A rental firm hires out small robot arms to film crews, trade fairs and training courses. The arms are knocked, pushed by hand and repaired between bookings, so a failed joint must come off and go back as one unit. The firm needs a planetary brushless joint motor with its driver built in. It must give way when a person pushes the arm, and report the load without a separate torque sensor.

It runs indoors in dusty halls at about 25 °C and is never washed. Operators park the arm before switching off. Each joint of the arm has aluminium links, two limit switches, a 10 ohm braking resistor, a fuse and contactor, and a harness with one XT30 (2+2) plug for supply and CAN. Setup is by USB-C.

The maker builds 3,000 a year. It has machining, gear cutting, winding and electronics assembly, and buys castings, mouldings, extrusions, pressings, sheet metal, heat treatment and finishing nearby.

| Need | Target or limit |
|---|---|
| Torque | 5 N m continuous at 120 rpm on the aluminium link; 11 N m for one second |
| Speed, unloaded at 24 V | 420 rpm |
| Payload | 2.5 kg on a 200 mm link |
| Supply | 24 V nominal, 15 to 48 V; 252 W continuous at most, short peaks above |
| Load on the output face | 200 N along the axis, 800 N across |
| Free play | 1 mm at 200 mm |
| Envelope, all projections | 90 mm diameter, 47 mm long |
| Mass | 430 g |
| Case fixing, front and rear | eight M3 on a 74 mm circle; the front bracket's bore is 50 mm |
| Link fixing | six M3 on a 25 mm circle; three 4 mm dowels on a 20.4 mm circle, a screw 30° either side of each |
| Works cost | 180 euros |

---

**Eleven newton-metres in a 47 mm slice**

The payload asks 2.5 × 9.81 × 0.2 = 4.9 N m, nearly all of the continuous rating, and leaves 6 N m of the peak to accelerate the arm. The envelope is short and wide, which suits a flat outrunner: the magnets turn outside the stator, where the lever is longest.

The ratio comes first. With a 60 mm stator and a 9.8 mm stack, the air gap must give a shear of T / (2πr²L). At 4:1 the motor makes 2.75 N m at peak, about 50 kPa, too much for a small motor without forced cooling. At 8:1 it makes 1.375 N m, about 25 kPa. Two stages at 25:1 would ease that further, but the rotor would turn at 10,500 rpm, and its inertia would feel ten times heavier to a person pushing the arm. I take one stage of 8:1. It drives backwards, so motor current can report load.

A gear stage behind the stator would add the carrier's 12.8 mm and bring the length to 55 mm. So the gears go inside the stator bore, and the ring gear becomes the hub that the stator is bonded to.

A fixed ring needs seven times the sun's teeth: 84 and 12. The dowel circle settles the planets' place. Three 4 x 21.8 mm hardened needle rollers are pressed through the output flange: their rear halves carry the planets, and their front ends stand 2.5 mm out as the link's dowels. That puts the planets 10.2 mm from the axis. At module 0.4, planets of 37 teeth fit there with profile shift. Each pin takes 11 / 3 / 0.0102 = 360 N at peak, and each sun mesh about 183 N over a 7 mm face.

Sun and planets are 16MnCr5, hobbed and carburised. The ring is 42CrMo4, bought tempered to 30 HRC and never quenched afterwards, because its bearing seats must stay true to its teeth within 0.016 mm. Its root circle of 36.6 mm lies just inside the 37 mm seats, so one broach passes straight through.

Play is a matter of tooth thinning: 0.012 mm on sun and planets, 0.024 mm on the ring. The two meshes let a planet's centre move about 0.032 mm, or 11 arcmin at 10.2 mm. Needles with 0.008 mm of play add 3. The ring gets the larger share because the aluminium carrier pushes the planets outward by about 0.01 mm when hot.

**Holding 800 N on a thin bearing**

Two 30 x 37 x 4 mm bearings straddle the ring gear, 11.8 mm apart. The side load acts 6.3 mm in front of the first, which sees 800 × 18.1 / 11.8 = 1.23 kN. A caged 6706 holds 0.95 kN, so I buy the full-complement type, with an estimated static rating of 2.3 kN. Axial load goes through the flange's or carrier's lip into one bearing and against the ring gear, whichever way it acts. A picked shim takes up end play.

Flange and carrier are 7075-T6, joined by three M3 screws into posts between the planets. Two MR105 bearings carry the sun and, on its tail, the rotor. The rotor plate is broached to press on the stubs of the sun's teeth. One M2.5 screw draws plate, shim and rear bearing against the sun's shoulder and carries the encoder magnet in its head.

**Winding for speed, and paying in heat**

The motor has 24 teeth and 28 magnets, 0.4 mm apart across the gap. Nine turns a coil give an estimated 17.8 rpm per volt at the output, 427 rpm at 24 V; ten turns would give 384 and miss the target. The same winding gives about 0.45 N m per ampere, so 5 N m takes 11 A and 11 N m takes 25 A.

One layer of 0.5 mm wire, eight coils in series, gives about 0.41 ohm between leads. At 11 A that loses 1.5 × 0.205 × 11² = 37 W cold, and about 55 W at 150 °C. A second layer of wire, joined in parallel, would halve it, but would double the winding time and narrow the winding needle's path between coils from 2.2 mm to about 1.2 mm. With the cost aim in mind I drew one layer and let the link take the heat, which proves too hot.

The path is short: stack, bond, steel hub, front cover, link. Eight M2.5 screws drawn to 1.5 kN press hub and cover together. Their friction also holds 12 kN × 0.15 × 20.2 mm = 36 N m against the 11 N m reaction.

The case is three layers. One deep pot would need 48 grooves milled into its side. I use a sawn 6063 extrusion with the grooves already in it, between two turned 6061 covers. At 3,000 a year, casting dies for the covers would still leave every seat and thread to machine. Both covers, the ring and the driver cap are anodised black.

**Five leads round a spinning rim**

The stator hangs from the front and the board sits behind, so three phase leads and two thermistor leads must pass the rotor. A hollow shaft has no room inside a 5 mm journal. They run over the rotor under an unpocketed sector of the front cover, down a channel in the ring, and back under the rotor to a slot above the board. A moulded PBT-GF30 guide separates them from the rotor, with 0.5 mm clear under it. It is open outward, so the fitter lays the leads in sight.

The 47 mm driver board lies against the rear cover, and its transistors press gap pads onto the aluminium. One encoder chip on the axis reads the rotor. Its reading repeats every 45° of output, so the arm homes on its limit switches; a second encoder would spare it that, but add cost. The host's resistor and switches have their own sockets, as has USB-C for setup, and one XT30 (2+2) takes supply and CAN, as the brief asks. The supply socket is rated 15 A, against 10.5 A at 252 W and 24 V. At 15 V that power would take 16.8 A, but the rated point takes only 118 / 15 = 7.9 A.

**Putting it together**

The stator is wound and bonded to the hub. Flange, pins, bearings, sun and planets go in from the front, the rear carrier from behind, then the three screws. The rotor goes on in a guide against the magnets' pull. Lead guide, front cover, ring and rear cover follow, then board and cap. In the field the whole joint is swapped. In the workshop four screws open the cap; the phase leads are soldered.

**Against the brief**

The second layer of wire, the brake and the driver's 55 °C limit for the cover are not in the model that follows, and all three hold up its release.

- 5 N m continuous, and with it the payload: missed. The 55 W of a hot winding bring the front cover to 80 °C on a link of 1.4 K/W, with the case shedding some 16 W itself. At 80 °C the case burns a hand that pushes the arm, so the driver must cut the current when the cover reaches 55 °C, where bare metal burns in about ten seconds. It is to work out the cover's temperature from the winding thermistor, less an estimated 1.3 K for each watt of mean winding loss. When the joint holds still, the two phases beside the thermistor can each lose half the mean, and the cover would be hotter than reckoned. So the driver must take the drop from coil to stack from those two phases' loss, and the rest from the whole; both shares are to be measured on the first joints, turning and held still. A rise of 30 K carries off only 30 W, where 5 N m would lose 47 W: 5 × √(30 / 47) = 4 N m lasts on the link, and about 2.2 N m in still air. The second layer of wire, with a slimmer thermistor, would halve the loss, and with it the cover's rise at 5 N m, to some 27 K or 52 °C, and bring the still-air torque to about 3 N m. Its coil ends stand 0.5 mm taller and would touch the links that cross them, so the links' way under the front cover has to be worked out, and a winding trial must show that the needle still passes. Only 3 K would be left for the heat of iron, gears and driver, not counted here, so 5 N m must then be run on the link against that limit.
- 11 N m for one second: to be tested. The loss is 190 W in about 11 g of copper, some 45 K a second, so a winding already hot from full load has no room for it. The driver counts heat for each phase and cuts the current. With both layers it is 95 W in 22 g, some 11 K a second, and there is room. The teeth's stress at 183 N a mesh, with uneven sharing between the planets, has still to be worked out.
- 420 rpm: to be tested; 427 by estimate, a thin margin before drag and the driver's voltage drop. If they use it up, eight turns a coil would give 480, for an eighth more current and heat, which would use up the 3 K left at 5 N m.
- Supply: 63 W of output and 55 W of winding loss at the rated point, under 252 W: met. The range of 15 to 48 V, and peaks of about 22 A through the 15 A socket, are to be tested. The driver must keep those peaks within what the socket's maker allows, which is still to be asked.
- 800 N across: met on the estimated rating at the face. Acting 10 mm further out, it puts 1.9 kN on the front bearing, with little left.
- 200 N along: not shown. A small ball bearing may take a quarter of its static rating along its axis, here 575 N, but a full row of balls may go in through notches that bear less. The maker's axial rating must be had before release.
- Free play: about 14 arcmin, 0.8 mm at 200 mm; to be tested on assembled joints.
- Envelope: met without the brake, 80 mm diameter and 42.5 mm over the dowels.
- Mass: not shown. The estimate is 388 g, or 399 g with the second layer but no brake; the parts on the bare board must also come out of the 31 g left.
- Fixings: met. The 47 mm boss enters the 50 mm bore. A rear bracket must clear the cap's 62 mm flange. Hub screw heads stand 1.1 mm below the output face, so a wide link must stay flat there.
- Giving way by hand, and load from current: to be tested for friction.
- Dust: to be tested. There is no lip seal: a sealed 6706, a shielded MR105 and a 0.3 mm gap guard the flange, and the cap's windows are open round the sockets.
- Cost: not costed; parts and hours must be added up against the 180 euros before release. The extruded ring, single encoder and double-duty pins serve it; the second layer and the brake add to it.

Holding a raised arm is missed when the supply fails, and when heat cuts the current, as holding the full payload at 200 mm will make it do: the arm drops. A brake must spring onto the rotor in both cases, and hold the payload but slip under a hard push; whether it fits the 4.5 mm left, and what the board's parts leave of the 31 g, has to be worked out.

design.py (build123d, millimetres) builds the pieces and their assembly, and ends with product, the parts list, where each made piece names the folder of its shop programs. Its other words: bodies: what moves as one, the first standing still; joins: how the copies of a body hold; joints: a tree, each at 0 in the pose drawn; flexible: thin and springy; couples: gears, screws, belts and cables; cables: drawn only; order: each copy with the way it comes from, and how far; show: about six seconds of the product at work; part_of: the larger machine; in_place: wound, tied or threaded where it sits; carries: the load of its use; yearly: how many are made in a year; spec: the ratings, loads, sizes and flows of such a product; drives: what moves each axis; tools: tool points with their payload; tolerances: datums, sizes and fits that matter, by piece. Part 1 of 2:

FILE: design.py
"""Planetary robot joint, type 6010-8: a flat outrunner with an 8:1 stage inside its stator, and a driver behind it."""

from math import acos, atan2, cos, degrees, hypot, pi, radians, sin, sqrt, tan

from build123d import *


# Screws: head diameter, socket across flats and clearance hole, by thread (ISO 4762, ISO 273 fine)
HEAD_D = {2: 3.8, 2.5: 4.5, 3: 5.5}
SOCKET_AF = {2: 1.5, 2.5: 2, 3: 2.5}
CLEAR_D = {2: 2.2, 2.5: 2.7, 3: 3.2}
LEAD_IN = 0.3  # chamfer on spigots, seats and tapped mouths
EDGE = 0.2  # broken edges

# Bought bearings: bore, outside, width, and the outside of the inner ring
MAIN_BORE, MAIN_D, MAIN_W, MAIN_LAND = 30, 37, 4, 32.4  # 6706, full complement
SMALL_BORE, SMALL_D, SMALL_W, SMALL_LAND = 5, 10, 4, 6.6  # MR105
MAIN_SEAT_D, MAIN_PILOT_D, MAIN_JOURNAL_D = MAIN_D - 0.01, MAIN_D + 0.03, MAIN_BORE - 0.01  # fits: M6 in the hub, loose in the cover, g6 on the carrier
MAIN_SHIM_D, MAIN_SHIM_T, MAIN_LIP_PLAY = 33, 0.2, 0.05  # the shim is picked from 0.1 to 0.4 to take up the pair's end play
SMALL_SEAT_D, JOURNAL_D = SMALL_D - 0.01, SMALL_BORE - 0.005  # both MR105 are pressed against their lips at N6, and the sun slides in at h5
SHOULDER_PLAY = 0.1  # the magnet screw clamps the rear one; the front one floats in its sealant, so the flange screws can't nip the pair

# Case: three layers of one diameter
CASE_D, CASE_BORE, RING_BORE = 80, 68.2, 69
REAR_T, RING_H, FRONT_T = 5, 17, 3.5
REGISTER_D, SPIGOT_PLAY, SPIGOT_H = 69.8, 0.1, 1
RIM_PCD = 74
MOUNT_M, MOUNTS, MOUNT_START = 3, 8, 22.5
CASE_M, CASE_SCREWS, CASE_START, CASE_SCREW_L = 2.5, 4, 45, 22
NOTCH_W, NOTCH_H = 5, 2.7

# Front cover
BOSS_D, BOSS_H, COVER_BORE = 47, 2, 34.6
POCKET_R0, POCKET_R1, POCKET_H, RIB_W = 24.5, 37.5, 1.5, 3.2
POCKET_CORNER, POCKET_BLEND, LOBE_R, LOBE_BLEND = 3, 0.5, 2.8, 2.2
HUB_M, HUB_SCREWS, HUB_PCD, HUB_SCREW_L, HUB_CBORE_D, HUB_CBORE_H = 2.5, 8, 40.4, 5, 5, 1.6
HUB_RECESS_D, HUB_RECESS_H, LINK_RELIEF_D, LINK_RELIEF_H = 44.4, 1.7, 49, 0.5

# Finned ring: eight groups of six grooves, mirrored about each narrow land
GROOVE_FROM, GROOVE_TO, GROOVE_H = 9.5, 40.5, 4
FIN_START, FIN_PITCH, FINS, FIN_TIP, FIN_ROOT = 15, 5, 5, 0.35, 0.7
FIN_T = 1.2  # to come through the die
PORT_D, PORT_BOSS_D = 3.1, 4.8

# The leads' way round the rotor
WAY_R, WAY_W, WAY_CORNER, CHANNEL_W, CHANNEL_CORNER = 38.4, 8.3, 1.6, 10, 2.5  # the way in each cover, and the channel in the ring
GUIDE_BACK, GUIDE_T, GUIDE_SLOT, GUIDE_PLAY, GUIDE_DRAFT, GUIDE_BLEND = 34.8, 2.9, 6, 0.15, 0.5, 0.4
ROOF_W, ROOF_T, ROOF_TO, TONGUE_T, TONGUE_TO = WAY_W - 2 * GUIDE_PLAY, 1.1, 19, 0.9, 30  # the guide's two arms, which lie between the leads and the rotor
FAN_W, FAN_FROM, FAN_TO, FAN_CORNER = 20, 19, 32.5, 2.5
SPLICE_RELIEF_L, SPLICE_RELIEF_W, SPLICE_RELIEF_H = 20, 5, 1
WAY_FLOOR, SLOT_FROM, SLOT_TO, SLOT_L, PAD_X = 0.7, 17.5, 28, 16, 20

# Rear cover, driver board and cap
REAR_FLOOR, REAR_HOLE_D = 1.5, 14
BOARD_D, BOARD_T, BOARD_GAP = 47, 1.6, 2  # the gap lies between the board and the rear face
BOARD_M, BOARD_PCD, BOARD_START, BOARD_SCREW_L = 2, 40, 45, 5
RECESS_D, RECESS_BORE, RECESS_H, PAD_D, PAD_BLEND = 47.6, 34, 2.2, 5, 2.2
CAP_D, CAP_STANDS, CAP_WALL, CAP_SEAT_H, CAP_PLAY = 52, 10.5, 1, 1.3, 0.1
CAP_FLANGE_D, CAP_FLANGE_T, CAP_M, CAP_PCD, CAP_SCREW_L = 62, 1.5, 2, 57, 4
CAP_ANGLES = (45, 135, 225, 325)  # one screw stands 10 degrees off the square, so the cap fits one way only
CAP_H, CAP_BORE = CAP_STANDS - CAP_SEAT_H, CAP_D - 2 * CAP_WALL
PLUG_L, PLUG_W, PLUG_H, PLUG_FACE = 9, 15.5, 5.2, -23.2  # XT30PW (2+2) socket, mouth toward -x
PLUG_TAILS, PLUG_HOLES = 13.1, ((-4.8, 1.9), (0.2, 1.9), (4, 0.9), (6, 0.9))  # its pins behind the mouth, as on the XT30PW-M; their y and holes
PLUG_LEGS, LEG_SPAN, LEG_HOLE_D, LEAD_PLAY = 3.1, 16.6, 1, 0.2  # its two anchor legs, behind the mouth and apart
USB_W, USB_T, USB_H, USB_AT = 8.94, 3.16, 6.8, (-4, 16.5)  # upright USB-C socket
PH_PITCH, PH_END, PH_W, PH_H, PH_ROW, PH_HOLE_D = 2, 1.95, 4.5, 6, 0.55, 0.75  # upright JST PH sockets; their pins stand off the middle by the row
BRAKE_POLES, SWITCH_POLES, BRAKE_AT, SWITCH_AT = 2, 3, (3.7, -18.3), (-4.5, -18.3)  # for a braking resistor, and for two limit switches
PLUG_WINDOW, USB_WINDOW, PH_WINDOW, PH_WINDOW_AT, WINDOW_CORNER = (17.6, 6), (9.8, 4), (16.4, 5.8), (-0.9, -18.3), 1.6
BRIDGES = {"U": (7.4, -11.6), "W": (11.5, 0), "V": (7.4, 11.6)}  # the middle of each half bridge
GAP_PAD_W, GAP_PAD_L, GAP_PAD_T = 6, 11, 1.5  # one on each half bridge, squeezed to 1.2

# Planetary stage
MODULE, PRESSURE_ANGLE, THINNING = 0.4, 20, 0.012
RING_THINNING = 0.024  # the ring has more room than the sun: the aluminium carrier moves the planets toward it as it warms
PIN_POSITION, SEAT_POSITION = 0.02, 0.016  # the zones of each pin hole from its 6706 journal, and of the hub's seats from its teeth
NEEDLE_PLAY = 0.008  # needles are graded to the bore, within 0.003: they add 3 arcmin of backlash to the teeth's 11
SUN_TEETH, PLANET_TEETH, RING_TEETH, PLANETS = 12, 37, 84, 3
SUN_SHIFT, PLANET_SHIFT, RING_SHIFT = 0.5, 0.63, 3.14  # these put the planets on the dowels' circle
RATIO, PLANET_R = 1 + RING_TEETH / SUN_TEETH, 10.2
SUN_TIP_D, PLANET_TIP_D, RING_TIP_D, RING_ROOT_D = 5.9, 16, 34.9, 36.6
SUN_ROOT_D, PLANET_ROOT_D = MODULE * (SUN_TEETH - 2.5 + 2 * SUN_SHIFT), MODULE * (PLANET_TEETH - 2.5 + 2 * PLANET_SHIFT)
PLANET_W, CAGE_D, PLANET_PLAY = 7, 7, 0.1  # needle cage K 4x7x7
PLANET_BORE = CAGE_D + NEEDLE_PLAY / 2  # H5
WASHER_D, WASHER_T = 8, 0.3
GEAR_ROOM = PLANET_W + 2 * (WASHER_T + PLANET_PLAY)
SHIM_D, SHIM_T = 7, 0.2
SPLINE_PILOT_D, SPLINE_PRESS = 4.3, 0.02
FRONT_CENTRE_D, REAR_CENTRE_D, SUN_THREAD_H = 2.4, 3.1, 5.5
SEAL_D, SEAL_H, SEAL_SETBACK = 6.5, 0.8, 0.6

# Output flange and carrier
OUTPUT_ANGLE = 71
FLANGE_D, FLANGE_PROUD, FLANGE_RIM_H, FLANGE_CHAMFER = 34, 2, 2.4, 0.5
MOUTH_D, MOUTH_H, LIP_D, SMALL_DEPTH = 12.5, 0.6, 9, 2.6
PIN_D, PIN_L, PIN_PROUD, PIN_PRESS, PIN_SLIP = 4, 21.8, 2.5, 0.02, 0.02  # needle roller DIN 5402
FLANGE_PCD, OUTPUT_M, OUTPUT_THREADS, OUTPUT_THREAD_H = 25, 3, 6, 5
FLANGE_M, FLANGE_SCREW_L, FLANGE_CBORE_D, FLANGE_CBORE_H = 3, 10, 6, 3.1
CARRIER_LIP_H, POST_D, POST_BORE, PLANET_ROOM_D, POST_THREAD_H = 1, 29.7, 16, 16.8, 6.5

# Hub
HUB_D, HUB_RIM_H, HUB_THREAD_H, MAIN_PROUD = 44, 5, 3.5, 1.5
STATOR_BORE, HUB_FLAT, BOND = 41, 0.5, 0.04

# Stator
STATOR_D, YOKE_D, TEETH, TOOTH_START = 60, 45.2, 24, -37.5
TOOTH_W, SHOE_T, SLOT_MOUTH, SLOT_CORNER = 2.6, 1, 2, 0.3
SHEET_T, SHEETS = 0.35, 28
STACK_H = SHEET_T * SHEETS
SEAMS, SEAM_R = 4, 0.6  # grooves in the bore for the stack's laser welds
WIRE_D, WIRE_PITCH, COAT, TURNS, COIL_R, TAIL_H = 0.5, 0.62, 0.12, 9, 23.2, 1
LEG_Y = TOOTH_W / 2 + COAT + WIRE_D / 2
WINDING = "AacCBbaACcbB" * 2
SERIES = {"U": (2, 1, 20, 19, 14, 13, 8, 7), "W": (3, 4, 22, 21, 16, 15, 10, 9), "V": (5, 6, 24, 23, 18, 17, 12, 11)}
BEAD_D, BEAD_L, BEAD_COILS = 2.5, 4, (4, 5)  # thermistor, wedged between a coil of W and one of V, which are never both idle under load
BEAD_R = (LEG_Y + (WIRE_D + BEAD_D) / 2) / sin(pi / TEETH)
SPLICE_D, SPLICE_L, SPLICE_R, SPLICE_ANGLE = 1.5, 8, 26, 135

# Rotor
ROTOR_D, ROTOR_BORE, ROTOR_H, ROTOR_PLAY = 67, 64.5, 15, 0.06  # bonded: a press would yield the thin ring when the plate is hot
POLES, MAGNET_W, MAGNET_T, MAGNET_L, MAGNET_EDGE = 28, 6, 1.7, 12, 0.3
MAGNET_R = sqrt(((ROTOR_BORE - BOND) / 2 - MAGNET_EDGE) ** 2 - (MAGNET_W / 2 - MAGNET_EDGE) ** 2) + MAGNET_EDGE - MAGNET_T / 2
ROTOR_GAP, PLATE_RIM_H, PLATE_H = 2.3, 1.6, 4.2  # the gap lies between the plate and the rear cover's floor
WEB_T, DISH_D, DISH_BOSS_D, DISH_CORNER, NOSE_D = 1.5, 61.8, 12, 1, 8.4
VENTS, VENT_D, VENT_PCD = 6, 16, 39
TARGET_D, TARGET_T = 6, 2.5  # encoder magnet
HOLDER_M, HOLDER_L, HOLDER_AF, HOLDER_H = 2.5, 5, 8, 4.6  # the magnet screw, and its head
COLLAR_D, COLLAR_PLAY, COLLAR_SUNK, SUN_SETBACK = 7.5, 0.1, 1, 0.5

# Leads
PHASE_D, SENSOR_D, LEAD_BEND, LEAD_SWING, LINK_BEND, SENSOR_BEND = 1.3, 0.7, 3.9, 2.3, 1.6, 2.4
DROP_R, DROP_Y, LINK_LANES = 37.7, {"U": -2.2, "W": -0.85, "V": 2.1, "sensor": (0.25, 1)}, {"U": 22.7, "W": 23.3, "V": 23.9}
PHASE_PAD_Y, PHASE_HOLE_D, SENSOR_Y, SENSOR_NOTCH_W = {"U": -5.4, "W": -1.8, "V": 5.4}, 1.4, 1.8, 2.4
SENSOR_PLUG_L, SENSOR_PLUG_W, SENSOR_PLUG_H, SENSOR_PLUG_BACK = 6, 4, 2.9, 17.6  # JST SH, two poles

# Levels above the floor
Z_REAR = CAP_STANDS
Z_BOARD = Z_REAR - BOARD_GAP - BOARD_T
Z_RING = Z_REAR + REAR_T
Z_FRONT = Z_RING + RING_H
Z_BOSS = Z_FRONT + FRONT_T + BOSS_H
Z_FACE = Z_BOSS + FLANGE_PROUD
Z_HUB_TOP = Z_FRONT + HUB_RECESS_H
Z_FLANGE = Z_HUB_TOP + MAIN_PROUD - MAIN_W
Z_GEARS = Z_FLANGE - GEAR_ROOM
Z_PLANET = Z_GEARS + WASHER_T + PLANET_PLAY
Z_CARRIER = Z_GEARS - MAIN_W - CARRIER_LIP_H
Z_HUB = Z_HUB_TOP - HUB_RIM_H - STACK_H
Z_PLATE = Z_REAR + REAR_FLOOR + ROTOR_GAP
Z_HOLDER = Z_PLATE + COLLAR_SUNK - HOLDER_H
Z_SUN = Z_PLATE + COLLAR_SUNK + SUN_SETBACK
Z_SHIM = Z_GEARS - SMALL_W - SHIM_T
Z_SMALL = Z_FACE - SMALL_DEPTH - SMALL_W
Z_SHOULDER = Z_SMALL - SHOULDER_PLAY
Z_OVER, Z_UNDER = Z_FRONT + 0.9, Z_REAR + WAY_FLOOR + 0.7  # the leads, over and under the rotor
Z_LINKS = Z_HUB + STACK_H + TAIL_H + LINK_BEND
HUB_H, FLANGE_H, CARRIER_H = Z_HUB_TOP - Z_HUB, Z_FACE - Z_FLANGE, Z_FLANGE - Z_CARRIER
CARRIER_PLATE_H, SUN_L, NOSE_H = Z_GEARS - Z_CARRIER, Z_SMALL + SMALL_W - Z_SUN, Z_SHIM - Z_PLATE
COIL_TOP = STACK_H + LEG_Y + WIRE_D / 2
ON_FLOOR = (Align.CENTER, Align.CENTER, Align.MIN)
UP, DOWN = (0, 0, 1), (0, 0, -1)


def polar(r, angle):
    return r * cos(radians(angle)), r * sin(radians(angle))


def circle_of(pcd, count, start=0):
    """The places of a bolt circle."""
    return [polar(pcd / 2, start + 360 * k / count) for k in range(count)]


def profile(*corners):
    """The (radius, z) outline of a turned piece, from corners (diameter, z) or (diameter, z, chamfer)."""
    places, outline = [Vector(c[0] / 2, c[1]) for c in corners], []
    for k, corner in enumerate(corners):
        here, sides = places[k], (places[k - 1], places[(k + 1) % len(places)])
        outline += [here + (side - here).normalized() * corner[2] for side in sides] if len(corner) == 3 else [here]
    return [(p.X, p.Y) for p in outline]


def half_section(outline):
    with BuildSketch(Plane.XZ) as section:
        with BuildLine():
            Polyline(*outline, close=True)
        make_face()
    return section.sketch


def level(part, z):
    """The flat faces of a part at that height."""
    return part.faces().filter_by(Plane.XY).filter_by_position(Axis.Z, z - 0.01, z + 0.01)


def half_tooth(teeth, shift, thinning, r):
    """Half the angle that an involute tooth covers at radius r; under the base circle its flank is radial."""
    pressure = radians(PRESSURE_ANGLE)
    roll = acos(min(1, MODULE * teeth / 2 * cos(pressure) / r))
    thickness = MODULE * (pi / 2 + 2 * shift * tan(pressure)) - thinning
    return degrees(thickness / (MODULE * teeth) + tan(pressure) - pressure - tan(roll) + roll)


def flank(teeth, shift, thinning, root_d, tip_d):
    """(radius, half angle) at five places from root to tip."""
    radii = [(root_d + (tip_d - root_d) * k / 4) / 2 for k in range(5)]
    return [(r, half_tooth(teeth, shift, thinning, r)) for r in radii]


def gear_outline(teeth, side):
    """A spur gear with a tooth on +x."""
    pitch, (root, at_root), (tip, at_tip) = 360 / teeth, side[0], side[-1]
    with BuildLine() as tooth:
        Spline(*[polar(r, -half) for r, half in side])
        RadiusArc(polar(tip, -at_tip), polar(tip, at_tip), -tip)
        Spline(*[polar(r, half) for r, half in side[::-1]])
        RadiusArc(polar(root, at_root), polar(root, pitch - at_root), -root)
    return Face(Wire([edge.rotate(Axis.Z, pitch * k) for k in range(teeth) for edge in tooth.edges()]))


def gear_corners(teeth, side):
    """The same outline as a polygon."""
    tooth = [(r, -half) for r, half in side] + side[::-1]
    return [[round(v, 3) for v in polar(r, 360 / teeth * k + half)] for k in range(teeth) for r, half in tooth]


SUN_FLANK = flank(SUN_TEETH, SUN_SHIFT, THINNING, SUN_ROOT_D, SUN_TIP_D)
PLANET_FLANK = flank(PLANET_TEETH, PLANET_SHIFT, THINNING, PLANET_ROOT_D, PLANET_TIP_D)
RING_FLANK = flank(RING_TEETH, RING_SHIFT, -RING_THINNING, RING_TIP_D, RING_ROOT_D)
SPLINE_FLANK = flank(SUN_TEETH, SUN_SHIFT, THINNING, SPLINE_PILOT_D, JOURNAL_D - SPLINE_PRESS)


# The case

MAIN_LIP_Z = HUB_RECESS_H + MAIN_PROUD + MAIN_LIP_PLAY  # the cover seats on the hub, not on the bearing
FRONT_PROFILE = profile(
    (CASE_BORE, -SPIGOT_H), (REGISTER_D - SPIGOT_PLAY, -SPIGOT_H, LEAD_IN), (REGISTER_D - SPIGOT_PLAY, 0), (CASE_D, 0, EDGE / 2),
    (CASE_D, FRONT_T, 2 * EDGE), (BOSS_D, FRONT_T), (BOSS_D, FRONT_T + BOSS_H, LEAD_IN), (COVER_BORE, FRONT_T + BOSS_H, EDGE),
    (COVER_BORE, MAIN_LIP_Z), (MAIN_PILOT_D, MAIN_LIP_Z), (MAIN_PILOT_D, HUB_RECESS_H, LEAD_IN), (HUB_RECESS_D, HUB_RECESS_H),
    (HUB_RECESS_D, LINK_RELIEF_H, LEAD_IN), (LINK_RELIEF_D, LINK_RELIEF_H), (LINK_RELIEF_D, 0, EDGE), (CASE_BORE, 0))


def pocket_outline(lobed):
    """One pocket of the front face, about +x; a lobed one leaves metal round a case screw."""
    half = 180 / MOUNTS
    with BuildSketch() as pocket:
        Polygon((0, 0), polar(CASE_D, -half), polar(CASE_D, half), align=None)
        Circle(POCKET_R1, mode=Mode.INTERSECT)
        Circle(POCKET_R0, mode=Mode.SUBTRACT)
        for angle in (-half, half):
            Rectangle(2 * CASE_D, RIB_W, rotation=angle, mode=Mode.SUBTRACT)
        fillet(pocket.vertices(), POCKET_CORNER)
        if lobed:
            with Locations((RIM_PCD / 2, 0)):
                Circle(LOBE_R, mode=Mode.SUBTRACT)
            fillet([v for v in pocket.vertices() if 1 < abs(v.Y) < LOBE_R + EDGE and v.X > POCKET_R1 - 1], LOBE_BLEND)
    return pocket.sketch


def way_outline(width=WAY_W, corner=WAY_CORNER):
    """The way for the leads, along +x out into the wide land."""
    with BuildSketch() as way, Locations(((FAN_FROM + WAY_R) / 2, 0)):
        RectangleRounded(WAY_R - FAN_FROM, width, corner)
    return way.sketch


def fan_outline():
    """Where the leads spread out to the coils."""
    with BuildSketch() as fan, Locations(((FAN_FROM + FAN_TO) / 2, 0)):
        RectangleRounded(FAN_TO - FAN_FROM, FAN_W, FAN_CORNER)
    return fan.sketch


def splice_relief():
    with BuildSketch() as relief, Locations(polar(SPLICE_R, SPLICE_ANGLE)):
        SlotOverall(SPLICE_RELIEF_L, SPLICE_RELIEF_W, rotation=SPLICE_ANGLE + 90)
    return relief.sketch


def make_front_cover():
    with BuildPart() as cover:
        revolve(half_section(FRONT_PROFILE), Axis.Z)
        # Seven pockets; the eighth sector roofs the leads
        for k in range(1, MOUNTS):
            extrude(Pos(0, 0, FRONT_T) * Rot(0, 0, 360 / MOUNTS * k) * pocket_outline(lobed=k % 2), -POCKET_H, dir=UP, mode=Mode.SUBTRACT)
        fillet(level(cover, FRONT_T - POCKET_H).edges(), POCKET_BLEND)
        face = level(cover, FRONT_T)[0]
        chamfer([e for w in face.inner_wires() if len(w.edges()) > 1 for e in w.edges()], EDGE)
        # Mounting threads, and threads for the case screws
        for m, count, start in ((MOUNT_M, MOUNTS, MOUNT_START), (CASE_M, CASE_SCREWS, CASE_START)):
            with Locations((0, 0, FRONT_T)), PolarLocations(RIM_PCD / 2, count, start):
                CounterSinkHole(m / 2, m / 2 + LEAD_IN, counter_sink_angle=90)
        with Locations((0, 0, FRONT_T + BOSS_H)), PolarLocations(HUB_PCD / 2, HUB_SCREWS, MOUNT_START):
            CounterBoreHole(CLEAR_D[HUB_M] / 2, HUB_CBORE_D / 2, HUB_CBORE_H)
        # Room for the leads and the star splice
        extrude(way_outline(), HUB_RECESS_H, both=True, mode=Mode.SUBTRACT)
        extrude(fan_outline(), HUB_RECESS_H, dir=UP, mode=Mode.SUBTRACT)
        extrude(splice_relief(), SPLICE_RELIEF_H, dir=UP, mode=Mode.SUBTRACT)
    return cover.part


def groove_group():
    """The six grooves between a wide land on +x and the next narrow land."""
    with BuildSketch() as grooves:
        Polygon((0, 0), polar(CASE_D, GROOVE_FROM), polar(CASE_D, GROOVE_TO), align=None)
        Circle(CASE_D / 2 + 1, mode=Mode.INTERSECT)
        Circle(CASE_D / 2 - GROOVE_H, mode=Mode.SUBTRACT)
        for k in range(FINS):
            Rectangle(2 * CASE_D, FIN_T, rotation=FIN_START + FIN_PITCH * k, mode=Mode.SUBTRACT)
        fillet([v for v in grooves.vertices() if hypot(v.X, v.Y) < RIM_PCD / 2], FIN_ROOT)
        with Locations(polar(RIM_PCD / 2, MOUNT_START)):
            boss = Circle(PORT_BOSS_D / 2, mode=Mode.PRIVATE)
        add(boss & grooves.faces().sort_by_distance(polar(RIM_PCD / 2, MOUNT_START))[0], mode=Mode.SUBTRACT)
    return grooves.sketch


def ring_section():
    """The extruded section: grooves outside, and a channel inside each wide land."""
    group = groove_group()
    with BuildSketch() as section:
        Circle(CASE_D / 2)
        with PolarLocations(0, CASE_SCREWS):
            add([group, group.mirror(Plane.XZ)], mode=Mode.SUBTRACT)
        fillet([v for v in section.vertices() if hypot(v.X, v.Y) > CASE_D / 2 - 0.01 and abs(v.Y) > 1], FIN_TIP)
        Circle(RING_BORE / 2, mode=Mode.SUBTRACT)
        with PolarLocations(0, CASE_SCREWS):
            add(way_outline(CHANNEL_W, CHANNEL_CORNER), mode=Mode.SUBTRACT)
    return section.sketch


REGISTER_H = SPIGOT_H + EDGE
RING_PROFILE = profile(
    (REGISTER_D, 0, EDGE), (CASE_D, 0), (CASE_D, RING_H), (REGISTER_D, RING_H, EDGE), (REGISTER_D, RING_H - REGISTER_H),
    (RING_BORE - 1, RING_H - REGISTER_H), (RING_BORE - 1, REGISTER_H), (REGISTER_D, REGISTER_H))


def make_finned_ring():
    with BuildPart() as ring:
        extrude(ring_section(), RING_H, dir=UP)
        # A register for each cover's spigot
        with Locations(Plane.XY.offset(RING_H), -Plane.XY):
            CounterSinkHole(REGISTER_D / 2, REGISTER_D / 2 + EDGE, REGISTER_H, 90)
        # Room for the tips of the mounting screws, and holes for the case screws
        with PolarLocations(RIM_PCD / 2, MOUNTS, MOUNT_START):
            Hole(PORT_D / 2)
        with PolarLocations(RIM_PCD / 2, CASE_SCREWS, CASE_START):
            Hole(CLEAR_D[CASE_M] / 2)
    return ring.part


REAR_PROFILE = profile(
    (REAR_HOLE_D, RECESS_H - BOARD_GAP), (RECESS_BORE, RECESS_H - BOARD_GAP), (RECESS_BORE, -BOARD_GAP),
    (CAP_BORE - CAP_PLAY, -BOARD_GAP, LEAD_IN), (CAP_BORE - CAP_PLAY, -CAP_SEAT_H), (CAP_FLANGE_D, -CAP_SEAT_H, EDGE),
    (CAP_FLANGE_D, 0), (CASE_D, 0, LEAD_IN), (CASE_D, REAR_T, EDGE / 2), (REGISTER_D - SPIGOT_PLAY, REAR_T),
    (REGISTER_D - SPIGOT_PLAY, REAR_T + SPIGOT_H, LEAD_IN), (CASE_BORE, REAR_T + SPIGOT_H), (CASE_BORE, REAR_FLOOR), (REAR_HOLE_D, REAR_FLOOR, EDGE))
CAP_PLACES = [polar(CAP_PCD / 2, angle) for angle in CAP_ANGLES]


def recess_outline():
    """Room for the parts on the board's motor side, with four pads for the board to lie on."""
    with BuildSketch() as recess:
        Circle(RECESS_D / 2)
        with PolarLocations(BOARD_PCD / 2 + PAD_D / 2, 4, BOARD_START):
            SlotCenterToCenter(PAD_D, PAD_D, mode=Mode.SUBTRACT)
        fillet([v for v in recess.vertices() if hypot(v.X, v.Y) > RECESS_D / 2 - 0.01 and abs(v.Y) > 1], PAD_BLEND)
    return recess.sketch


def lead_slot():
    with BuildSketch() as slot, Locations(((SLOT_FROM + SLOT_TO) / 2, 0)):
        RectangleRounded(SLOT_TO - SLOT_FROM, SLOT_L, FAN_CORNER)
    return slot.sketch


def make_rear_cover():
    with BuildPart() as cover:
        revolve(half_section(REAR_PROFILE), Axis.Z)
        # Notches for the heads of the case screws
        with BuildSketch(), PolarLocations((RIM_PCD + NOTCH_W) / 2, CASE_SCREWS, CASE_START):
            SlotCenterToCenter(NOTCH_W, NOTCH_W)
        extrude(amount=NOTCH_H, mode=Mode.SUBTRACT)
        with PolarLocations(RIM_PCD / 2, CASE_SCREWS, CASE_START):
            Hole(CLEAR_D[CASE_M] / 2)
        # Rear mounting threads
        with Locations(-Plane.XY), PolarLocations(RIM_PCD / 2, MOUNTS, MOUNT_START):
            CounterSinkHole(MOUNT_M / 2, MOUNT_M / 2 + LEAD_IN, counter_sink_angle=90)
        # Seats and threads for board and cap
        extrude(Pos(0, 0, -BOARD_GAP) * recess_outline(), RECESS_H, dir=UP, mode=Mode.SUBTRACT)
        with PolarLocations(BOARD_PCD / 2, 4, BOARD_START):
            Hole(BOARD_M / 2)
        with Locations(CAP_PLACES):
            Hole(CAP_M / 2)
        # The lead guide's duct lies in a trough, and ends over a slot to the board
        extrude(Pos(0, 0, WAY_FLOOR) * way_outline(), REAR_T + SPIGOT_H, dir=UP, mode=Mode.SUBTRACT)
        extrude(lead_slot(), REAR_FLOOR, dir=UP, mode=Mode.SUBTRACT)
    return cover.part


def make_lead_guide():
    """A duct round the rotor's rim, open outward: the leads are laid in it in sight, and the case closes it. Its back is at x = 0."""
    # It lies inside the wide land
    ends = [(DROP_R - LEAD_BEND - GUIDE_BACK, z - Z_RING) for z in (Z_UNDER + LEAD_BEND, Z_OVER - LEAD_BEND)]
    floor, top = WAY_FLOOR - REAR_T + GUIDE_PLAY / 2, RING_H - GUIDE_PLAY / 2
    roof, wall = Z_UNDER - Z_RING + PHASE_D / 2 + GUIDE_PLAY, (ROOF_W - GUIDE_SLOT) / 2
    with BuildPart() as guide:
        # Cheeks that stand behind both spigots, and reach down into the rear cover's trough
        for outline, bottom in ((way_outline(CHANNEL_W, CHANNEL_CORNER), GUIDE_PLAY / 2), (way_outline(), floor)):
            with BuildSketch(Plane.XY.offset(bottom)):
                with Locations((-GUIDE_BACK, 0)):
                    add(outline)
                offset(amount=-GUIDE_PLAY)
                Rectangle(CASE_D, GUIDE_SLOT, mode=Mode.SUBTRACT)
            extrude(amount=top + 1 - bottom)
        # The web that the leads bend round
        with BuildSketch(Plane.XZ):
            SlotArc(Edge.make_line(*ends), 2 * LEAD_BEND - PHASE_D - GUIDE_PLAY)
        extrude(amount=GUIDE_SLOT / 2, both=True)
        fillet([e for face in guide.faces().filter_by(Plane.XZ) for joint in face.inner_wires() for e in joint.edges()], GUIDE_BLEND)
        with Locations((0, 0, top)):
            Box(GUIDE_T, CASE_D, CASE_D, align=(Align.MIN, Align.CENTER, Align.MAX), mode=Mode.INTERSECT)
        # A tongue over the rotor, and a roof on two walls under it
        arms = [(0, top - TONGUE_T, ROOF_W, TONGUE_T, TONGUE_TO), (0, roof, ROOF_W, ROOF_T, ROOF_TO)]
        arms += [(side * (GUIDE_SLOT + wall) / 2, floor, wall, roof + ROOF_T - floor, SLOT_TO) for side in (-1, 1)]
        for y, z, width, height, tip in arms:
            with BuildSketch(Plane.YZ), Locations((y, z)):
                Rectangle(width, height, align=(Align.CENTER, Align.MIN))
            extrude(amount=tip - GUIDE_BACK, taper=GUIDE_DRAFT)
        # Coves at the roots of both
        with BuildSketch(Plane.XZ):
            for z, way in ((roof + ROOF_T, 1), (top - TONGUE_T, -1)):
                with Locations((0, z - 0.01 * way)):
                    Rectangle(2 * GUIDE_BLEND, 2 * GUIDE_BLEND)
                    with Locations((-GUIDE_BLEND, GUIDE_BLEND * way)):
                        Circle(GUIDE_BLEND, mode=Mode.SUBTRACT)
        extrude(amount=ROOF_W / 2 - EDGE, both=True)
    return guide.part


CAP_PROFILE = profile(
    (0, 0), (CAP_D, 0, 0.8), (CAP_D, CAP_H - CAP_FLANGE_T), (CAP_FLANGE_D, CAP_H - CAP_FLANGE_T, EDGE), (CAP_FLANGE_D, CAP_H, EDGE),
    (CAP_BORE, CAP_H, LEAD_IN), (CAP_BORE, CAP_WALL), (0, CAP_WALL))
Z_PLUG = Z_BOARD - PLUG_H / 2


def plug_window():
    """For the XT30 (2+2) plug."""
    with BuildSketch(Plane.YZ.offset(PLUG_FACE)) as window, Locations((0, Z_PLUG)):
        RectangleRounded(*PLUG_WINDOW, WINDOW_CORNER)
    return window.sketch


def usb_window():
    """For the USB-C socket."""
    with BuildSketch() as window, Locations(USB_AT):
        RectangleRounded(*USB_WINDOW, WINDOW_CORNER)
    return window.sketch


def ph_window():
    """For the two JST PH plugs."""
    with BuildSketch() as window, Locations(PH_WINDOW_AT):
        RectangleRounded(*PH_WINDOW, WINDOW_CORNER)
    return window.sketch


def make_driver_cap():
    # The cap lies under the body
    with BuildPart() as cap:
        revolve(half_section(CAP_PROFILE), Axis.Z)
        with Locations(CAP_PLACES):
            Hole(CLEAR_D[CAP_M] / 2)
        extrude(plug_window(), CAP_D / 2, dir=(-1, 0, 0), mode=Mode.SUBTRACT)
        for window in (usb_window(), ph_window()):
            extrude(window, CAP_WALL, dir=UP, mode=Mode.SUBTRACT)
    return cap.part


# The gearbox

HUB_PROFILE = profile(
    (MAIN_SEAT_D, 0, LEAD_IN), (STATOR_BORE - BOND, 0, LEAD_IN), (STATOR_BORE - BOND, STACK_H), (HUB_D, STACK_H, EDGE), (HUB_D, HUB_H, EDGE),
    (MAIN_SEAT_D, HUB_H, EDGE), (MAIN_SEAT_D, Z_FLANGE - Z_HUB), (RING_TIP_D - EDGE, Z_FLANGE - Z_HUB), (RING_TIP_D - EDGE, Z_GEARS - Z_HUB),
    (MAIN_SEAT_D, Z_GEARS - Z_HUB))


def make_ring_gear_hub():
    with BuildPart() as hub:
        revolve(half_section(HUB_PROFILE), Axis.Z)
        # Internal teeth between the two 6706 seats
        extrude(gear_outline(RING_TEETH, RING_FLANK), HUB_H, dir=UP, mode=Mode.SUBTRACT)
        # A flat keys the stator
        with Locations((-(STATOR_BORE - BOND) / 2, 0)):
            Box(2 * HUB_FLAT, STATOR_BORE, STACK_H, align=ON_FLOOR, mode=Mode.SUBTRACT)
        with Locations((0, 0, HUB_H)), PolarLocations(HUB_PCD / 2, HUB_SCREWS, MOUNT_START):
            Hole(HUB_M / 2, HUB_THREAD_H)
    return hub.part


FLANGE_PROFILE = profile(
    (SMALL_SEAT_D, 0, LEAD_IN), (MAIN_JOURNAL_D, 0, LEAD_IN), (MAIN_JOURNAL_D, MAIN_W), (MAIN_LAND, MAIN_W), (MAIN_LAND, FLANGE_H - FLANGE_RIM_H),
    (FLANGE_D, FLANGE_H - FLANGE_RIM_H, EDGE), (FLANGE_D, FLANGE_H, FLANGE_CHAMFER), (MOUTH_D, FLANGE_H, LEAD_IN), (MOUTH_D, FLANGE_H - MOUTH_H),
    (LIP_D, FLANGE_H - MOUTH_H, EDGE), (LIP_D, FLANGE_H - SMALL_DEPTH), (SMALL_SEAT_D, FLANGE_H - SMALL_DEPTH))
POST_START, OUTPUT_START = 180 / PLANETS, 180 / OUTPUT_THREADS


def make_output_flange():
    with BuildPart() as flange:
        revolve(half_section(FLANGE_PROFILE), Axis.Z)
        with Locations((0, 0, FLANGE_H)):
            with PolarLocations(PLANET_R, PLANETS):
                CounterSinkHole((PIN_D - PIN_PRESS) / 2, PIN_D / 2 + LEAD_IN, counter_sink_angle=90)
            with PolarLocations(FLANGE_PCD / 2, PLANETS, POST_START):
                Hole(CLEAR_D[FLANGE_M] / 2)
                CounterSinkHole(FLANGE_CBORE_D / 2, FLANGE_CBORE_D / 2 + EDGE, FLANGE_CBORE_H, 90)
            # Blind, so that no screw reaches a planet and no grease gets out
            with PolarLocations(FLANGE_PCD / 2, OUTPUT_THREADS, OUTPUT_START):
                CounterSinkHole(OUTPUT_M / 2, OUTPUT_M / 2 + EDGE, OUTPUT_THREAD_H, 90)
    return flange.part


CARRIER_PROFILE = profile(
    (LIP_D, 0, EDGE), (MAIN_LAND, 0, EDGE), (MAIN_LAND, CARRIER_LIP_H - MAIN_SHIM_T), (MAIN_JOURNAL_D, CARRIER_LIP_H - MAIN_SHIM_T),
    (MAIN_JOURNAL_D, CARRIER_PLATE_H - LEAD_IN), (POST_D, CARRIER_PLATE_H), (POST_D, CARRIER_H, LEAD_IN), (POST_BORE, CARRIER_H),
    (POST_BORE, CARRIER_PLATE_H), (SMALL_SEAT_D, CARRIER_PLATE_H, LEAD_IN), (SMALL_SEAT_D, CARRIER_LIP_H), (LIP_D, CARRIER_LIP_H))


def make_carrier():
    # The rear half of the planet carrier, with three posts
    with BuildPart() as carrier:
        revolve(half_section(CARRIER_PROFILE), Axis.Z)
        with Locations((0, 0, CARRIER_PLATE_H)), PolarLocations(PLANET_R, PLANETS):
            Cylinder(PLANET_ROOM_D / 2, GEAR_ROOM, align=ON_FLOOR, mode=Mode.SUBTRACT)
            CounterSinkHole((PIN_D + PIN_SLIP) / 2, PIN_D / 2 + LEAD_IN, counter_sink_angle=90)
        with Locations((0, 0, CARRIER_H)), PolarLocations(FLANGE_PCD / 2, PLANETS, POST_START):
            Hole(FLANGE_M / 2, POST_THREAD_H)
    return carrier.part


CENTRE_SLOPE = 1 / 2 / tan(radians(30))  # a 60 degree centre's depth for each mm across
SUN_PROFILE = profile(
    (0, SUN_THREAD_H), (HOLDER_M, SUN_THREAD_H), (HOLDER_M, (REAR_CENTRE_D - HOLDER_M) * CENTRE_SLOPE), (REAR_CENTRE_D, 0),
    (JOURNAL_D, 0, LEAD_IN), (JOURNAL_D, Z_GEARS - Z_SUN), (SUN_TIP_D, Z_GEARS - Z_SUN, EDGE / 2), (SUN_TIP_D, Z_SHOULDER - Z_SUN, EDGE / 2),
    (JOURNAL_D, Z_SHOULDER - Z_SUN), (JOURNAL_D, SUN_L, EDGE / 2), (FRONT_CENTRE_D, SUN_L), (0, SUN_L - FRONT_CENTRE_D * CENTRE_SLOPE))


def make_sun_shaft():
    # The teeth run from end to end: their stubs are the journals, the rotor's spline, and the notched rim in the flange's mouth
    # The rear end is tapped for the magnet screw, and has the second centre at its mouth
    with BuildPart() as sun:
        extrude(gear_outline(SUN_TEETH, SUN_FLANK), SUN_L, dir=UP)
        revolve(half_section(SUN_PROFILE), Axis.Z, mode=Mode.INTERSECT)
    return sun.part


SEAL_PROFILE = profile(
    (SUN_ROOT_D - EDGE, -SEAL_H), (SEAL_D, -SEAL_H), (SEAL_D, 0), (JOURNAL_D, 0),
    (JOURNAL_D, SMALL_W - SEAL_SETBACK), (SUN_ROOT_D - EDGE, SMALL_W - SEAL_SETBACK))


def make_sun_seal():
    """Sealant in the tooth gaps under the front MR105, and the bead that the bearing pushes ahead: it keeps grease in and grit out."""
    with BuildPart() as seal:
        revolve(half_section(SEAL_PROFILE), Axis.Z)
        with Locations((0, 0, Z_SUN - Z_SMALL)):
            add(make_sun_shaft(), mode=Mode.SUBTRACT)
    return seal.part


PLANET_PROFILE = profile((PLANET_BORE, 0, EDGE), (PLANET_TIP_D, 0, EDGE), (PLANET_TIP_D, PLANET_W, EDGE), (PLANET_BORE, PLANET_W, EDGE))


def make_planet():
    # The bore is the needles' raceway
    with BuildPart() as planet:
        revolve(half_section(PLANET_PROFILE), Axis.Z)
        extrude(gear_outline(PLANET_TEETH, PLANET_FLANK), PLANET_W, dir=UP, mode=Mode.INTERSECT)
    return planet.part


# The motor

def slot_outline():
    """One winding slot about +x, open toward the magnets."""
    half = 180 / TEETH
    with BuildSketch() as slot:
        Polygon((0, 0), polar(STATOR_D, -half), polar(STATOR_D, half), align=None)
        Circle(STATOR_D / 2 - SHOE_T, mode=Mode.INTERSECT)
        Circle(YOKE_D / 2, mode=Mode.SUBTRACT)
        for angle in (-half, half):
            Rectangle(2 * STATOR_D, TOOTH_W, rotation=angle, mode=Mode.SUBTRACT)
        fillet(slot.vertices(), SLOT_CORNER)
        with Locations((STATOR_D / 2, 0)):
            Rectangle(4 * SHOE_T, SLOT_MOUTH)
    return slot.sketch


def lamination_bore():
    with BuildSketch() as bore:
        Circle(STATOR_BORE / 2)
        with Locations((-STATOR_BORE / 2, 0)):
            Rectangle(2 * HUB_FLAT, STATOR_BORE, mode=Mode.SUBTRACT)
        with PolarLocations(STATOR_BORE / 2, SEAMS, TOOTH_START):
            Circle(SEAM_R)
    return bore.sketch


def make_lamination():
    with BuildPart() as sheet:
        with BuildSketch():
            Circle(STATOR_D / 2)
            add(lamination_bore(), mode=Mode.SUBTRACT)
            slot = slot_outline()
            with PolarLocations(0, TEETH):
                add(slot, mode=Mode.SUBTRACT)
        extrude(amount=SHEET_T)
    return sheet.part


def coil_legs():
    """Where each straight of the wire passes the tooth, which lies along +x: one layer, from the yoke outward."""
    return [(WIRE_PITCH / 2 * k, LEG_Y * (-1) ** k) for k in range(2 * TURNS)]


def make_coil():
    legs = coil_legs()
    with BuildPart() as coil:
        with BuildLine() as wire:
            for k, leg in enumerate(legs):
                top = STACK_H + (TAIL_H if k in (0, len(legs) - 1) else 0)
                start, end = ((*leg, 0), (*leg, top)) if k % 2 else ((*leg, top), (*leg, 0))
                Line(start, end)
                if k + 1 < len(legs):
                    TangentArc(end, (*legs[k + 1], end[2]), tangent=(0, 0, 1 if k % 2 else -1))
        with BuildSketch(Plane.XY.offset(STACK_H + TAIL_H)), Locations(legs[0]):
            Circle(WIRE_D / 2)
        sweep(path=wire.wire())
    return coil.part


ROTOR_RING_PROFILE = profile((ROTOR_BORE, 0, LEAD_IN), (ROTOR_D, 0, EDGE), (ROTOR_D, ROTOR_H, LEAD_IN), (ROTOR_BORE, ROTOR_H, EDGE))


def make_rotor_ring():
    with BuildPart() as ring:
        revolve(half_section(ROTOR_RING_PROFILE), Axis.Z)
    return ring.part


PLATE_PROFILE = profile(
    (COLLAR_D + COLLAR_PLAY, 0, LEAD_IN), (ROTOR_D, 0, LEAD_IN), (ROTOR_D, PLATE_RIM_H),
    (ROTOR_BORE - ROTOR_PLAY, PLATE_RIM_H), (ROTOR_BORE - ROTOR_PLAY, PLATE_H, LEAD_IN), (NOSE_D, PLATE_H), (NOSE_D, NOSE_H, LEAD_IN),
    (SPLINE_PILOT_D - EDGE, NOSE_H), (SPLINE_PILOT_D - EDGE, COLLAR_SUNK), (COLLAR_D + COLLAR_PLAY, COLLAR_SUNK))


def make_rotor_plate():
    with BuildPart() as plate:
        revolve(half_section(PLATE_PROFILE), Axis.Z)
        # Dished for the coil ends, and pierced for air and low inertia
        with BuildSketch(Plane.XZ) as dish:
            with Locations((DISH_BOSS_D / 2, WEB_T)):
                Rectangle((DISH_D - DISH_BOSS_D) / 2, PLATE_H, align=Align.MIN)
            fillet(dish.vertices().group_by(Axis.Y)[0], DISH_CORNER)
        revolve(axis=Axis.Z, mode=Mode.SUBTRACT)
        with PolarLocations(VENT_PCD / 2, VENTS):
            Hole(VENT_D / 2)
        # The spline is pressed on the stubs of the sun's teeth
        extrude(gear_outline(SUN_TEETH, SPLINE_FLANK), NOSE_H, dir=UP, both=True, mode=Mode.SUBTRACT)
    return plate.part


HOLDER_CORNERS, HEX_H = HOLDER_AF / cos(pi / 6), HOLDER_H - COLLAR_SUNK - EDGE
HOLDER_PROFILE = profile(
    (0, TARGET_T), (TARGET_D + 2 * BOND, TARGET_T), (TARGET_D + 2 * BOND, 0, EDGE), (HOLDER_CORNERS + EDGE, 0), (HOLDER_CORNERS + EDGE, HEX_H, 2 * LEAD_IN),
    (COLLAR_D, HEX_H), (COLLAR_D, HOLDER_H, EDGE), (HOLDER_M, HOLDER_H), (HOLDER_M, HOLDER_H + HOLDER_L, LEAD_IN), (0, HOLDER_H + HOLDER_L))


def make_magnet_screw():
    """It draws rotor, shim and rear MR105 against the sun's shoulder, and carries the encoder magnet in its head."""
    # It lies behind the rotor
    with BuildPart() as screw:
        with BuildSketch():
            RegularPolygon(HOLDER_AF / 2, 6, major_radius=False)
        extrude(amount=HOLDER_H + HOLDER_L)
        revolve(half_section(HOLDER_PROFILE), Axis.Z, mode=Mode.INTERSECT)
    return screw.part


# The driver

def ph_pins(poles, middle):
    return [(middle[0] + PH_PITCH * (k - (poles - 1) / 2), middle[1] - PH_ROW) for k in range(poles)]

def make_driver_board():
    # The bare board
    with BuildPart() as board:
        Cylinder(BOARD_D / 2, BOARD_T, align=ON_FLOOR)
        with PolarLocations(BOARD_PCD / 2, 4, BOARD_START):
            Hole(CLEAR_D[BOARD_M] / 2)
        with Locations([(PAD_X, y) for y in PHASE_PAD_Y.values()]):
            Hole(PHASE_HOLE_D / 2)
        # Open to the rim, so that the thermistor's leads slip in with their plug on
        with BuildSketch():
            SlotArc(Edge.make_line((PAD_X, SENSOR_Y), (BOARD_D, SENSOR_Y)), SENSOR_NOTCH_W)
        extrude(amount=BOARD_T, mode=Mode.SUBTRACT)
        for y, d in PLUG_HOLES:
            with Locations((PLUG_FACE + PLUG_TAILS, y)):
                Hole(d / 2)
        with Locations((PLUG_FACE + PLUG_LEGS, 0)), GridLocations(0, LEG_SPAN, 1, 2):
            Hole(LEG_HOLE_D / 2)
        with Locations(ph_pins(BRAKE_POLES, BRAKE_AT) + ph_pins(SWITCH_POLES, SWITCH_AT)):
            Hole(PH_HOLE_D / 2)
    return board.part


# Bought parts

def make_cap_screw(m, length):
    with BuildPart() as screw:
        revolve(half_section(profile((0, -length), (m, -length, 0.12 * m), (m, 0), (HEAD_D[m], 0), (HEAD_D[m], m), (0, m))), Axis.Z)
        fillet(screw.edges().filter_by(GeomType.CIRCLE).sort_by(Axis.Z)[-1], 0.18 * m)
        with BuildSketch(Plane.XY.offset(m)):
            RegularPolygon(SOCKET_AF[m] / 2, 6, major_radius=False)
        extrude(amount=-0.55 * m, mode=Mode.SUBTRACT)
    return screw.part


def make_inner_ring(bore, width, land):
    with BuildPart() as ring:
        revolve(half_section(profile((bore, 0, 0.15), (land, 0), (land, width), (bore, width, 0.15))), Axis.Z)
    return ring.part


def make_outer_ring(d, width, land, wall):
    """The outer ring, with its two shields or seals set back from the faces."""
    rim, gap = d - 2 * wall, land + 0.1
    with BuildPart() as ring:
        revolve(half_section(profile(
            (rim, 0), (d, 0, EDGE), (d, width, EDGE), (rim, width), (rim, width - LEAD_IN), (gap, width - LEAD_IN), (gap, LEAD_IN), (rim, LEAD_IN))), Axis.Z)
    return ring.part


def make_sleeve(bore, d, length):
    """A washer, a shim, or the outline of a needle cage."""
    with BuildPart() as sleeve:
        Cylinder(d / 2, length, align=ON_FLOOR)
        Hole(bore / 2)
    return sleeve.part


def make_rod(d, length, edge):
    """A planet pin, a disc magnet, a bead or a splice."""
    with BuildPart() as rod:
        Cylinder(d / 2, length, align=ON_FLOOR)
        chamfer(rod.edges().filter_by(GeomType.CIRCLE), edge)
    return rod.part


def make_magnet():
    with BuildPart() as magnet:
        with BuildSketch():
            RectangleRounded(MAGNET_T, MAGNET_W, MAGNET_EDGE)
        extrude(amount=MAGNET_L)
    return magnet.part


def make_gap_pad():
    with BuildPart() as pad:
        Box(GAP_PAD_W, GAP_PAD_L, GAP_PAD_T, align=ON_FLOOR)
    return pad.part


def make_power_socket():
    """XT30PW (2+2): a keyed shroud round two supply pins and two bus pins, on two anchor legs. Its mouth is at x = 0, its seat at z = 0."""
    mouth = Plane.YZ.shift_origin((0, 0, -PLUG_H / 2))
    with BuildPart() as socket:
        Box(PLUG_L, PLUG_W, PLUG_H, align=(Align.MIN, Align.CENTER, Align.MAX))
        with Locations((PLUG_LEGS, 0)):
            Box(2 * LEG_HOLE_D, LEG_SPAN + LEG_HOLE_D, PLUG_H / 2, align=(Align.CENTER, Align.CENTER, Align.MAX))
            with GridLocations(0, LEG_SPAN, 1, 2):
                Cylinder((LEG_HOLE_D - LEAD_PLAY) / 2, BOARD_T, align=ON_FLOOR)
        with BuildSketch(mouth) as hollow:
            Rectangle(PLUG_W - 1.2, PLUG_H - 1.2)
            chamfer(hollow.vertices().group_by(Axis.X)[0], 1)
        extrude(amount=6, mode=Mode.SUBTRACT)
        for y, d in PLUG_HOLES:
            with BuildLine() as pin:
                FilletPolyline((1, y, -PLUG_H / 2), (PLUG_TAILS, y, -PLUG_H / 2), (PLUG_TAILS, y, BOARD_T), radius=PLUG_H / 4)
            with BuildSketch(mouth.offset(1)), Locations((y, 0)):
                Circle((d - LEAD_PLAY) / 2)
            sweep(path=pin.wire())
    return socket.part


def make_ph_socket(poles):
    """JST PH, upright: a shroud with its key slot, round a row of pins. Its seat is at z = 0."""
    length, hanging = PH_PITCH * (poles - 1) + 2 * PH_END, (Align.CENTER, Align.CENTER, Align.MAX)
    with BuildPart() as socket:
        Box(length, PH_W, PH_H, align=hanging)
        with BuildSketch(Plane.XY.offset(-PH_H)):
            Rectangle(length - 1, PH_W - 1)
            with Locations((0, -PH_W / 2)):
                Rectangle(PH_PITCH * (poles - 1) - 1, PH_W)
        extrude(amount=PH_H - 1.8, mode=Mode.SUBTRACT)
        with Locations(ph_pins(poles, (0, 0))):
            Box(0.5, 0.5, PH_H - 0.5, align=hanging)
    return socket.part


def make_usb_socket():
    """USB-C: shell and tongue. Its seat is at z = 0."""
    with BuildPart() as socket:
        with BuildSketch():
            RectangleRounded(USB_W, USB_T, 1.4)
        extrude(amount=-USB_H)
        with BuildSketch(Plane.XY.offset(-USB_H)):
            RectangleRounded(8.34, 2.56, 1.2)
            Rectangle(6.69, 0.7, mode=Mode.SUBTRACT)
        extrude(amount=6.2, mode=Mode.SUBTRACT)
    return socket.part


def make_sensor_plug():
    """JST SH socket with its plug in it. The plug's back is at x = 0, the seat at z = 0."""
    with BuildPart() as plug:
        Box(SENSOR_PLUG_L, SENSOR_PLUG_W, SENSOR_PLUG_H, align=(Align.MAX, Align.CENTER, Align.MAX))
        with BuildSketch(Plane.YZ.shift_origin((0, 0, -SENSOR_PLUG_H / 2))):
            Rectangle(SENSOR_PLUG_W, SENSOR_PLUG_H)
            Rectangle(SENSOR_PLUG_W - 1, SENSOR_PLUG_H - 1, mode=Mode.SUBTRACT)
        extrude(amount=-1.7, mode=Mode.SUBTRACT)
    return plug.part


# Places

def at(z, xy=(0, 0), turn=0):
    return Location((*xy, z), (0, 0, turn))


def from_behind(z, xy):
    return Location((*xy, z), (180, 0, 0))


def tooth_place(number):
    angle = TOOTH_START + 360 / TEETH * (number - 1)
    return at(Z_HUB, polar(COIL_R, angle), angle)


ROTOR_ANGLE = RATIO * OUTPUT_ANGLE
PLANET_ANGLE = OUTPUT_ANGLE * (1 - RING_TEETH / PLANET_TEETH)
PIN_PLACES = circle_of(2 * PLANET_R, PLANETS, OUTPUT_ANGLE)
BEAD_PLACE = at(Z_HUB + STACK_H - BEAD_L, polar(BEAD_R, TOOTH_START + 360 / TEETH * (sum(BEAD_COILS) / 2 - 1)))
SPLICE_PLACE = at(Z_HUB + COIL_TOP + SPLICE_D / 2, turn=SPLICE_ANGLE) * Location((SPLICE_R, -SPLICE_L / 2, 0), (-90, 0, 0))

if __name__ == "__main__":
    lamination, coil, magnet, planet = make_lamination(), make_coil(), make_magnet(), make_planet()
    main_inner, main_outer = make_inner_ring(MAIN_BORE, MAIN_W, MAIN_LAND), make_outer_ring(MAIN_D, MAIN_W, MAIN_LAND, 1.1)
    small_inner, small_outer = make_inner_ring(SMALL_BORE, SMALL_W, SMALL_LAND), make_outer_ring(SMALL_D, SMALL_W, SMALL_LAND, 0.8)
    pin, washer = make_rod(PIN_D, PIN_L, LEAD_IN), make_sleeve(PIN_D + 0.1, WASHER_D, WASHER_T)
    cage, gap_pad = make_sleeve(PIN_D + NEEDLE_PLAY / 2, CAGE_D, PLANET_W - EDGE), make_gap_pad()
    hub_screw, case_screw = make_cap_screw(HUB_M, HUB_SCREW_L), make_cap_screw(CASE_M, CASE_SCREW_L)
    flange_screw = make_cap_screw(FLANGE_M, FLANGE_SCREW_L)
    board_screw, cap_screw = make_cap_screw(BOARD_M, BOARD_SCREW_L), make_cap_screw(CAP_M, CAP_SCREW_L)
    assembly = Compound(children=[
        at(Z_FRONT) * make_front_cover(),  # Front cover-1
        at(Z_RING) * make_finned_ring(),  # Finned ring-1
        at(Z_RING, (GUIDE_BACK, 0)) * make_lead_guide(),  # Lead guide-1
        at(Z_REAR) * make_rear_cover(),  # Rear cover-1
        at(0) * make_driver_cap(),  # Driver cap-1
        at(Z_BOARD) * make_driver_board(),  # Driver board-1
        *[at(Z_REAR - BOARD_GAP + RECESS_H - GAP_PAD_T, xy) * gap_pad for xy in BRIDGES.values()],  # Gap pad
        at(Z_BOARD, (PLUG_FACE, 0)) * make_power_socket(),  # Power socket-1
        at(Z_BOARD, USB_AT) * make_usb_socket(),  # USB socket-1
        at(Z_BOARD, BRAKE_AT) * make_ph_socket(BRAKE_POLES),  # Resistor socket-1
        at(Z_BOARD, SWITCH_AT) * make_ph_socket(SWITCH_POLES),  # Switch socket-1
        at(Z_BOARD, (SENSOR_PLUG_BACK, SENSOR_Y)) * make_sensor_plug(),  # Sensor plug-1
        at(Z_HUB) * make_ring_gear_hub(),  # Ring gear hub-1
        *[at(Z_HUB + SHEET_T * k) * lamination for k in range(SHEETS)],  # Stator lamination
        *[tooth_place(k + 1) * coil for k in range(TEETH)],  # Coil
        BEAD_PLACE * make_rod(BEAD_D, BEAD_L, 0.4),  # Thermistor-1
        SPLICE_PLACE * make_rod(SPLICE_D, SPLICE_L, EDGE),  # Star splice-1
        at(Z_FLANGE, turn=OUTPUT_ANGLE) * make_output_flange(),  # Output flange-1
        at(Z_CARRIER, turn=OUTPUT_ANGLE) * make_carrier(),  # Carrier-1
        *[at(Z_FACE + PIN_PROUD - PIN_L, xy) * pin for xy in PIN_PLACES],  # Planet pin
        *[at(Z_PLANET, xy, PLANET_ANGLE + 360 / PLANETS * k) * planet for k, xy in enumerate(PIN_PLACES)],  # Planet
        *[at(Z_PLANET + EDGE / 2, xy) * cage for xy in PIN_PLACES],  # Needle cage
        *[at(z, xy) * washer for z in (Z_FLANGE - WASHER_T, Z_GEARS) for xy in PIN_PLACES],  # Thrust washer
        *[at(z) * main_inner for z in (Z_FLANGE, Z_GEARS - MAIN_W)],  # Output bearing inner ring
        *[at(z) * main_outer for z in (Z_FLANGE, Z_GEARS - MAIN_W)],  # Output bearing outer ring
        at(Z_GEARS - MAIN_W - MAIN_SHIM_T) * make_sleeve(MAIN_BORE + 0.05, MAIN_SHIM_D, MAIN_SHIM_T),  # Bearing shim-1
        *[at(z) * small_inner for z in (Z_SMALL, Z_GEARS - SMALL_W)],  # Sun bearing inner ring
        *[at(z) * small_outer for z in (Z_SMALL, Z_GEARS - SMALL_W)],  # Sun bearing outer ring
        at(Z_SUN, turn=ROTOR_ANGLE) * make_sun_shaft(),  # Sun shaft-1
        at(Z_SMALL, turn=ROTOR_ANGLE) * make_sun_seal(),  # Sun seal-1
        at(Z_SHIM) * make_sleeve(SMALL_BORE + 0.05, SHIM_D, SHIM_T),  # Rotor shim-1
        at(Z_PLATE, turn=ROTOR_ANGLE) * make_rotor_plate(),  # Rotor plate-1
        at(Z_PLATE + PLATE_RIM_H) * make_rotor_ring(),  # Rotor ring-1
        *[at(Z_PLATE + PLATE_H, polar(MAGNET_R, 360 / POLES * k), 360 / POLES * k) * magnet for k in range(POLES)],  # Rotor magnet
        at(Z_HOLDER) * make_magnet_screw(),  # Magnet screw-1
        at(Z_HOLDER) * make_rod(TARGET_D, TARGET_T, EDGE),  # Encoder magnet-1
        *[at(Z_BOSS - HUB_CBORE_H, xy) * hub_screw for xy in circle_of(HUB_PCD, HUB_SCREWS, MOUNT_START)],  # Hub screw
        *[at(Z_FACE - FLANGE_CBORE_H, xy) * flange_screw for xy in circle_of(FLANGE_PCD, PLANETS, OUTPUT_ANGLE + POST_START)],  # Flange screw
        *[from_behind(Z_REAR + NOTCH_H, xy) * case_screw for xy in circle_of(RIM_PCD, CASE_SCREWS, CASE_START)],  # Case screw
        *[from_behind(Z_BOARD, xy) * board_screw for xy in circle_of(BOARD_PCD, 4, BOARD_START)],  # Board screw
        *[from_behind(CAP_H - CAP_FLANGE_T, xy) * cap_screw for xy in CAP_PLACES],  # Cap screw
    ])


def copies(name, count, first=1):
    return [f"{name}-{k}" for k in range(first, first + count)]


def both_rings(bearing, k):
    return [f"{bearing} inner ring-{k}", f"{bearing} outer ring-{k}"]


# Wiring

def stop(place, way):
    return ["case", [round(v, 2) for v in place], [round(v, 3) for v in Vector(way).normalized()]]


def coil_end(number, entering):
    """All coils are wound alike; which end the current enters sets a tooth's sense."""
    leg = coil_legs()[0 if WINDING[number - 1].islower() == entering else -1]
    return (tooth_place(number) * Pos(*leg, STACK_H + TAIL_H)).position
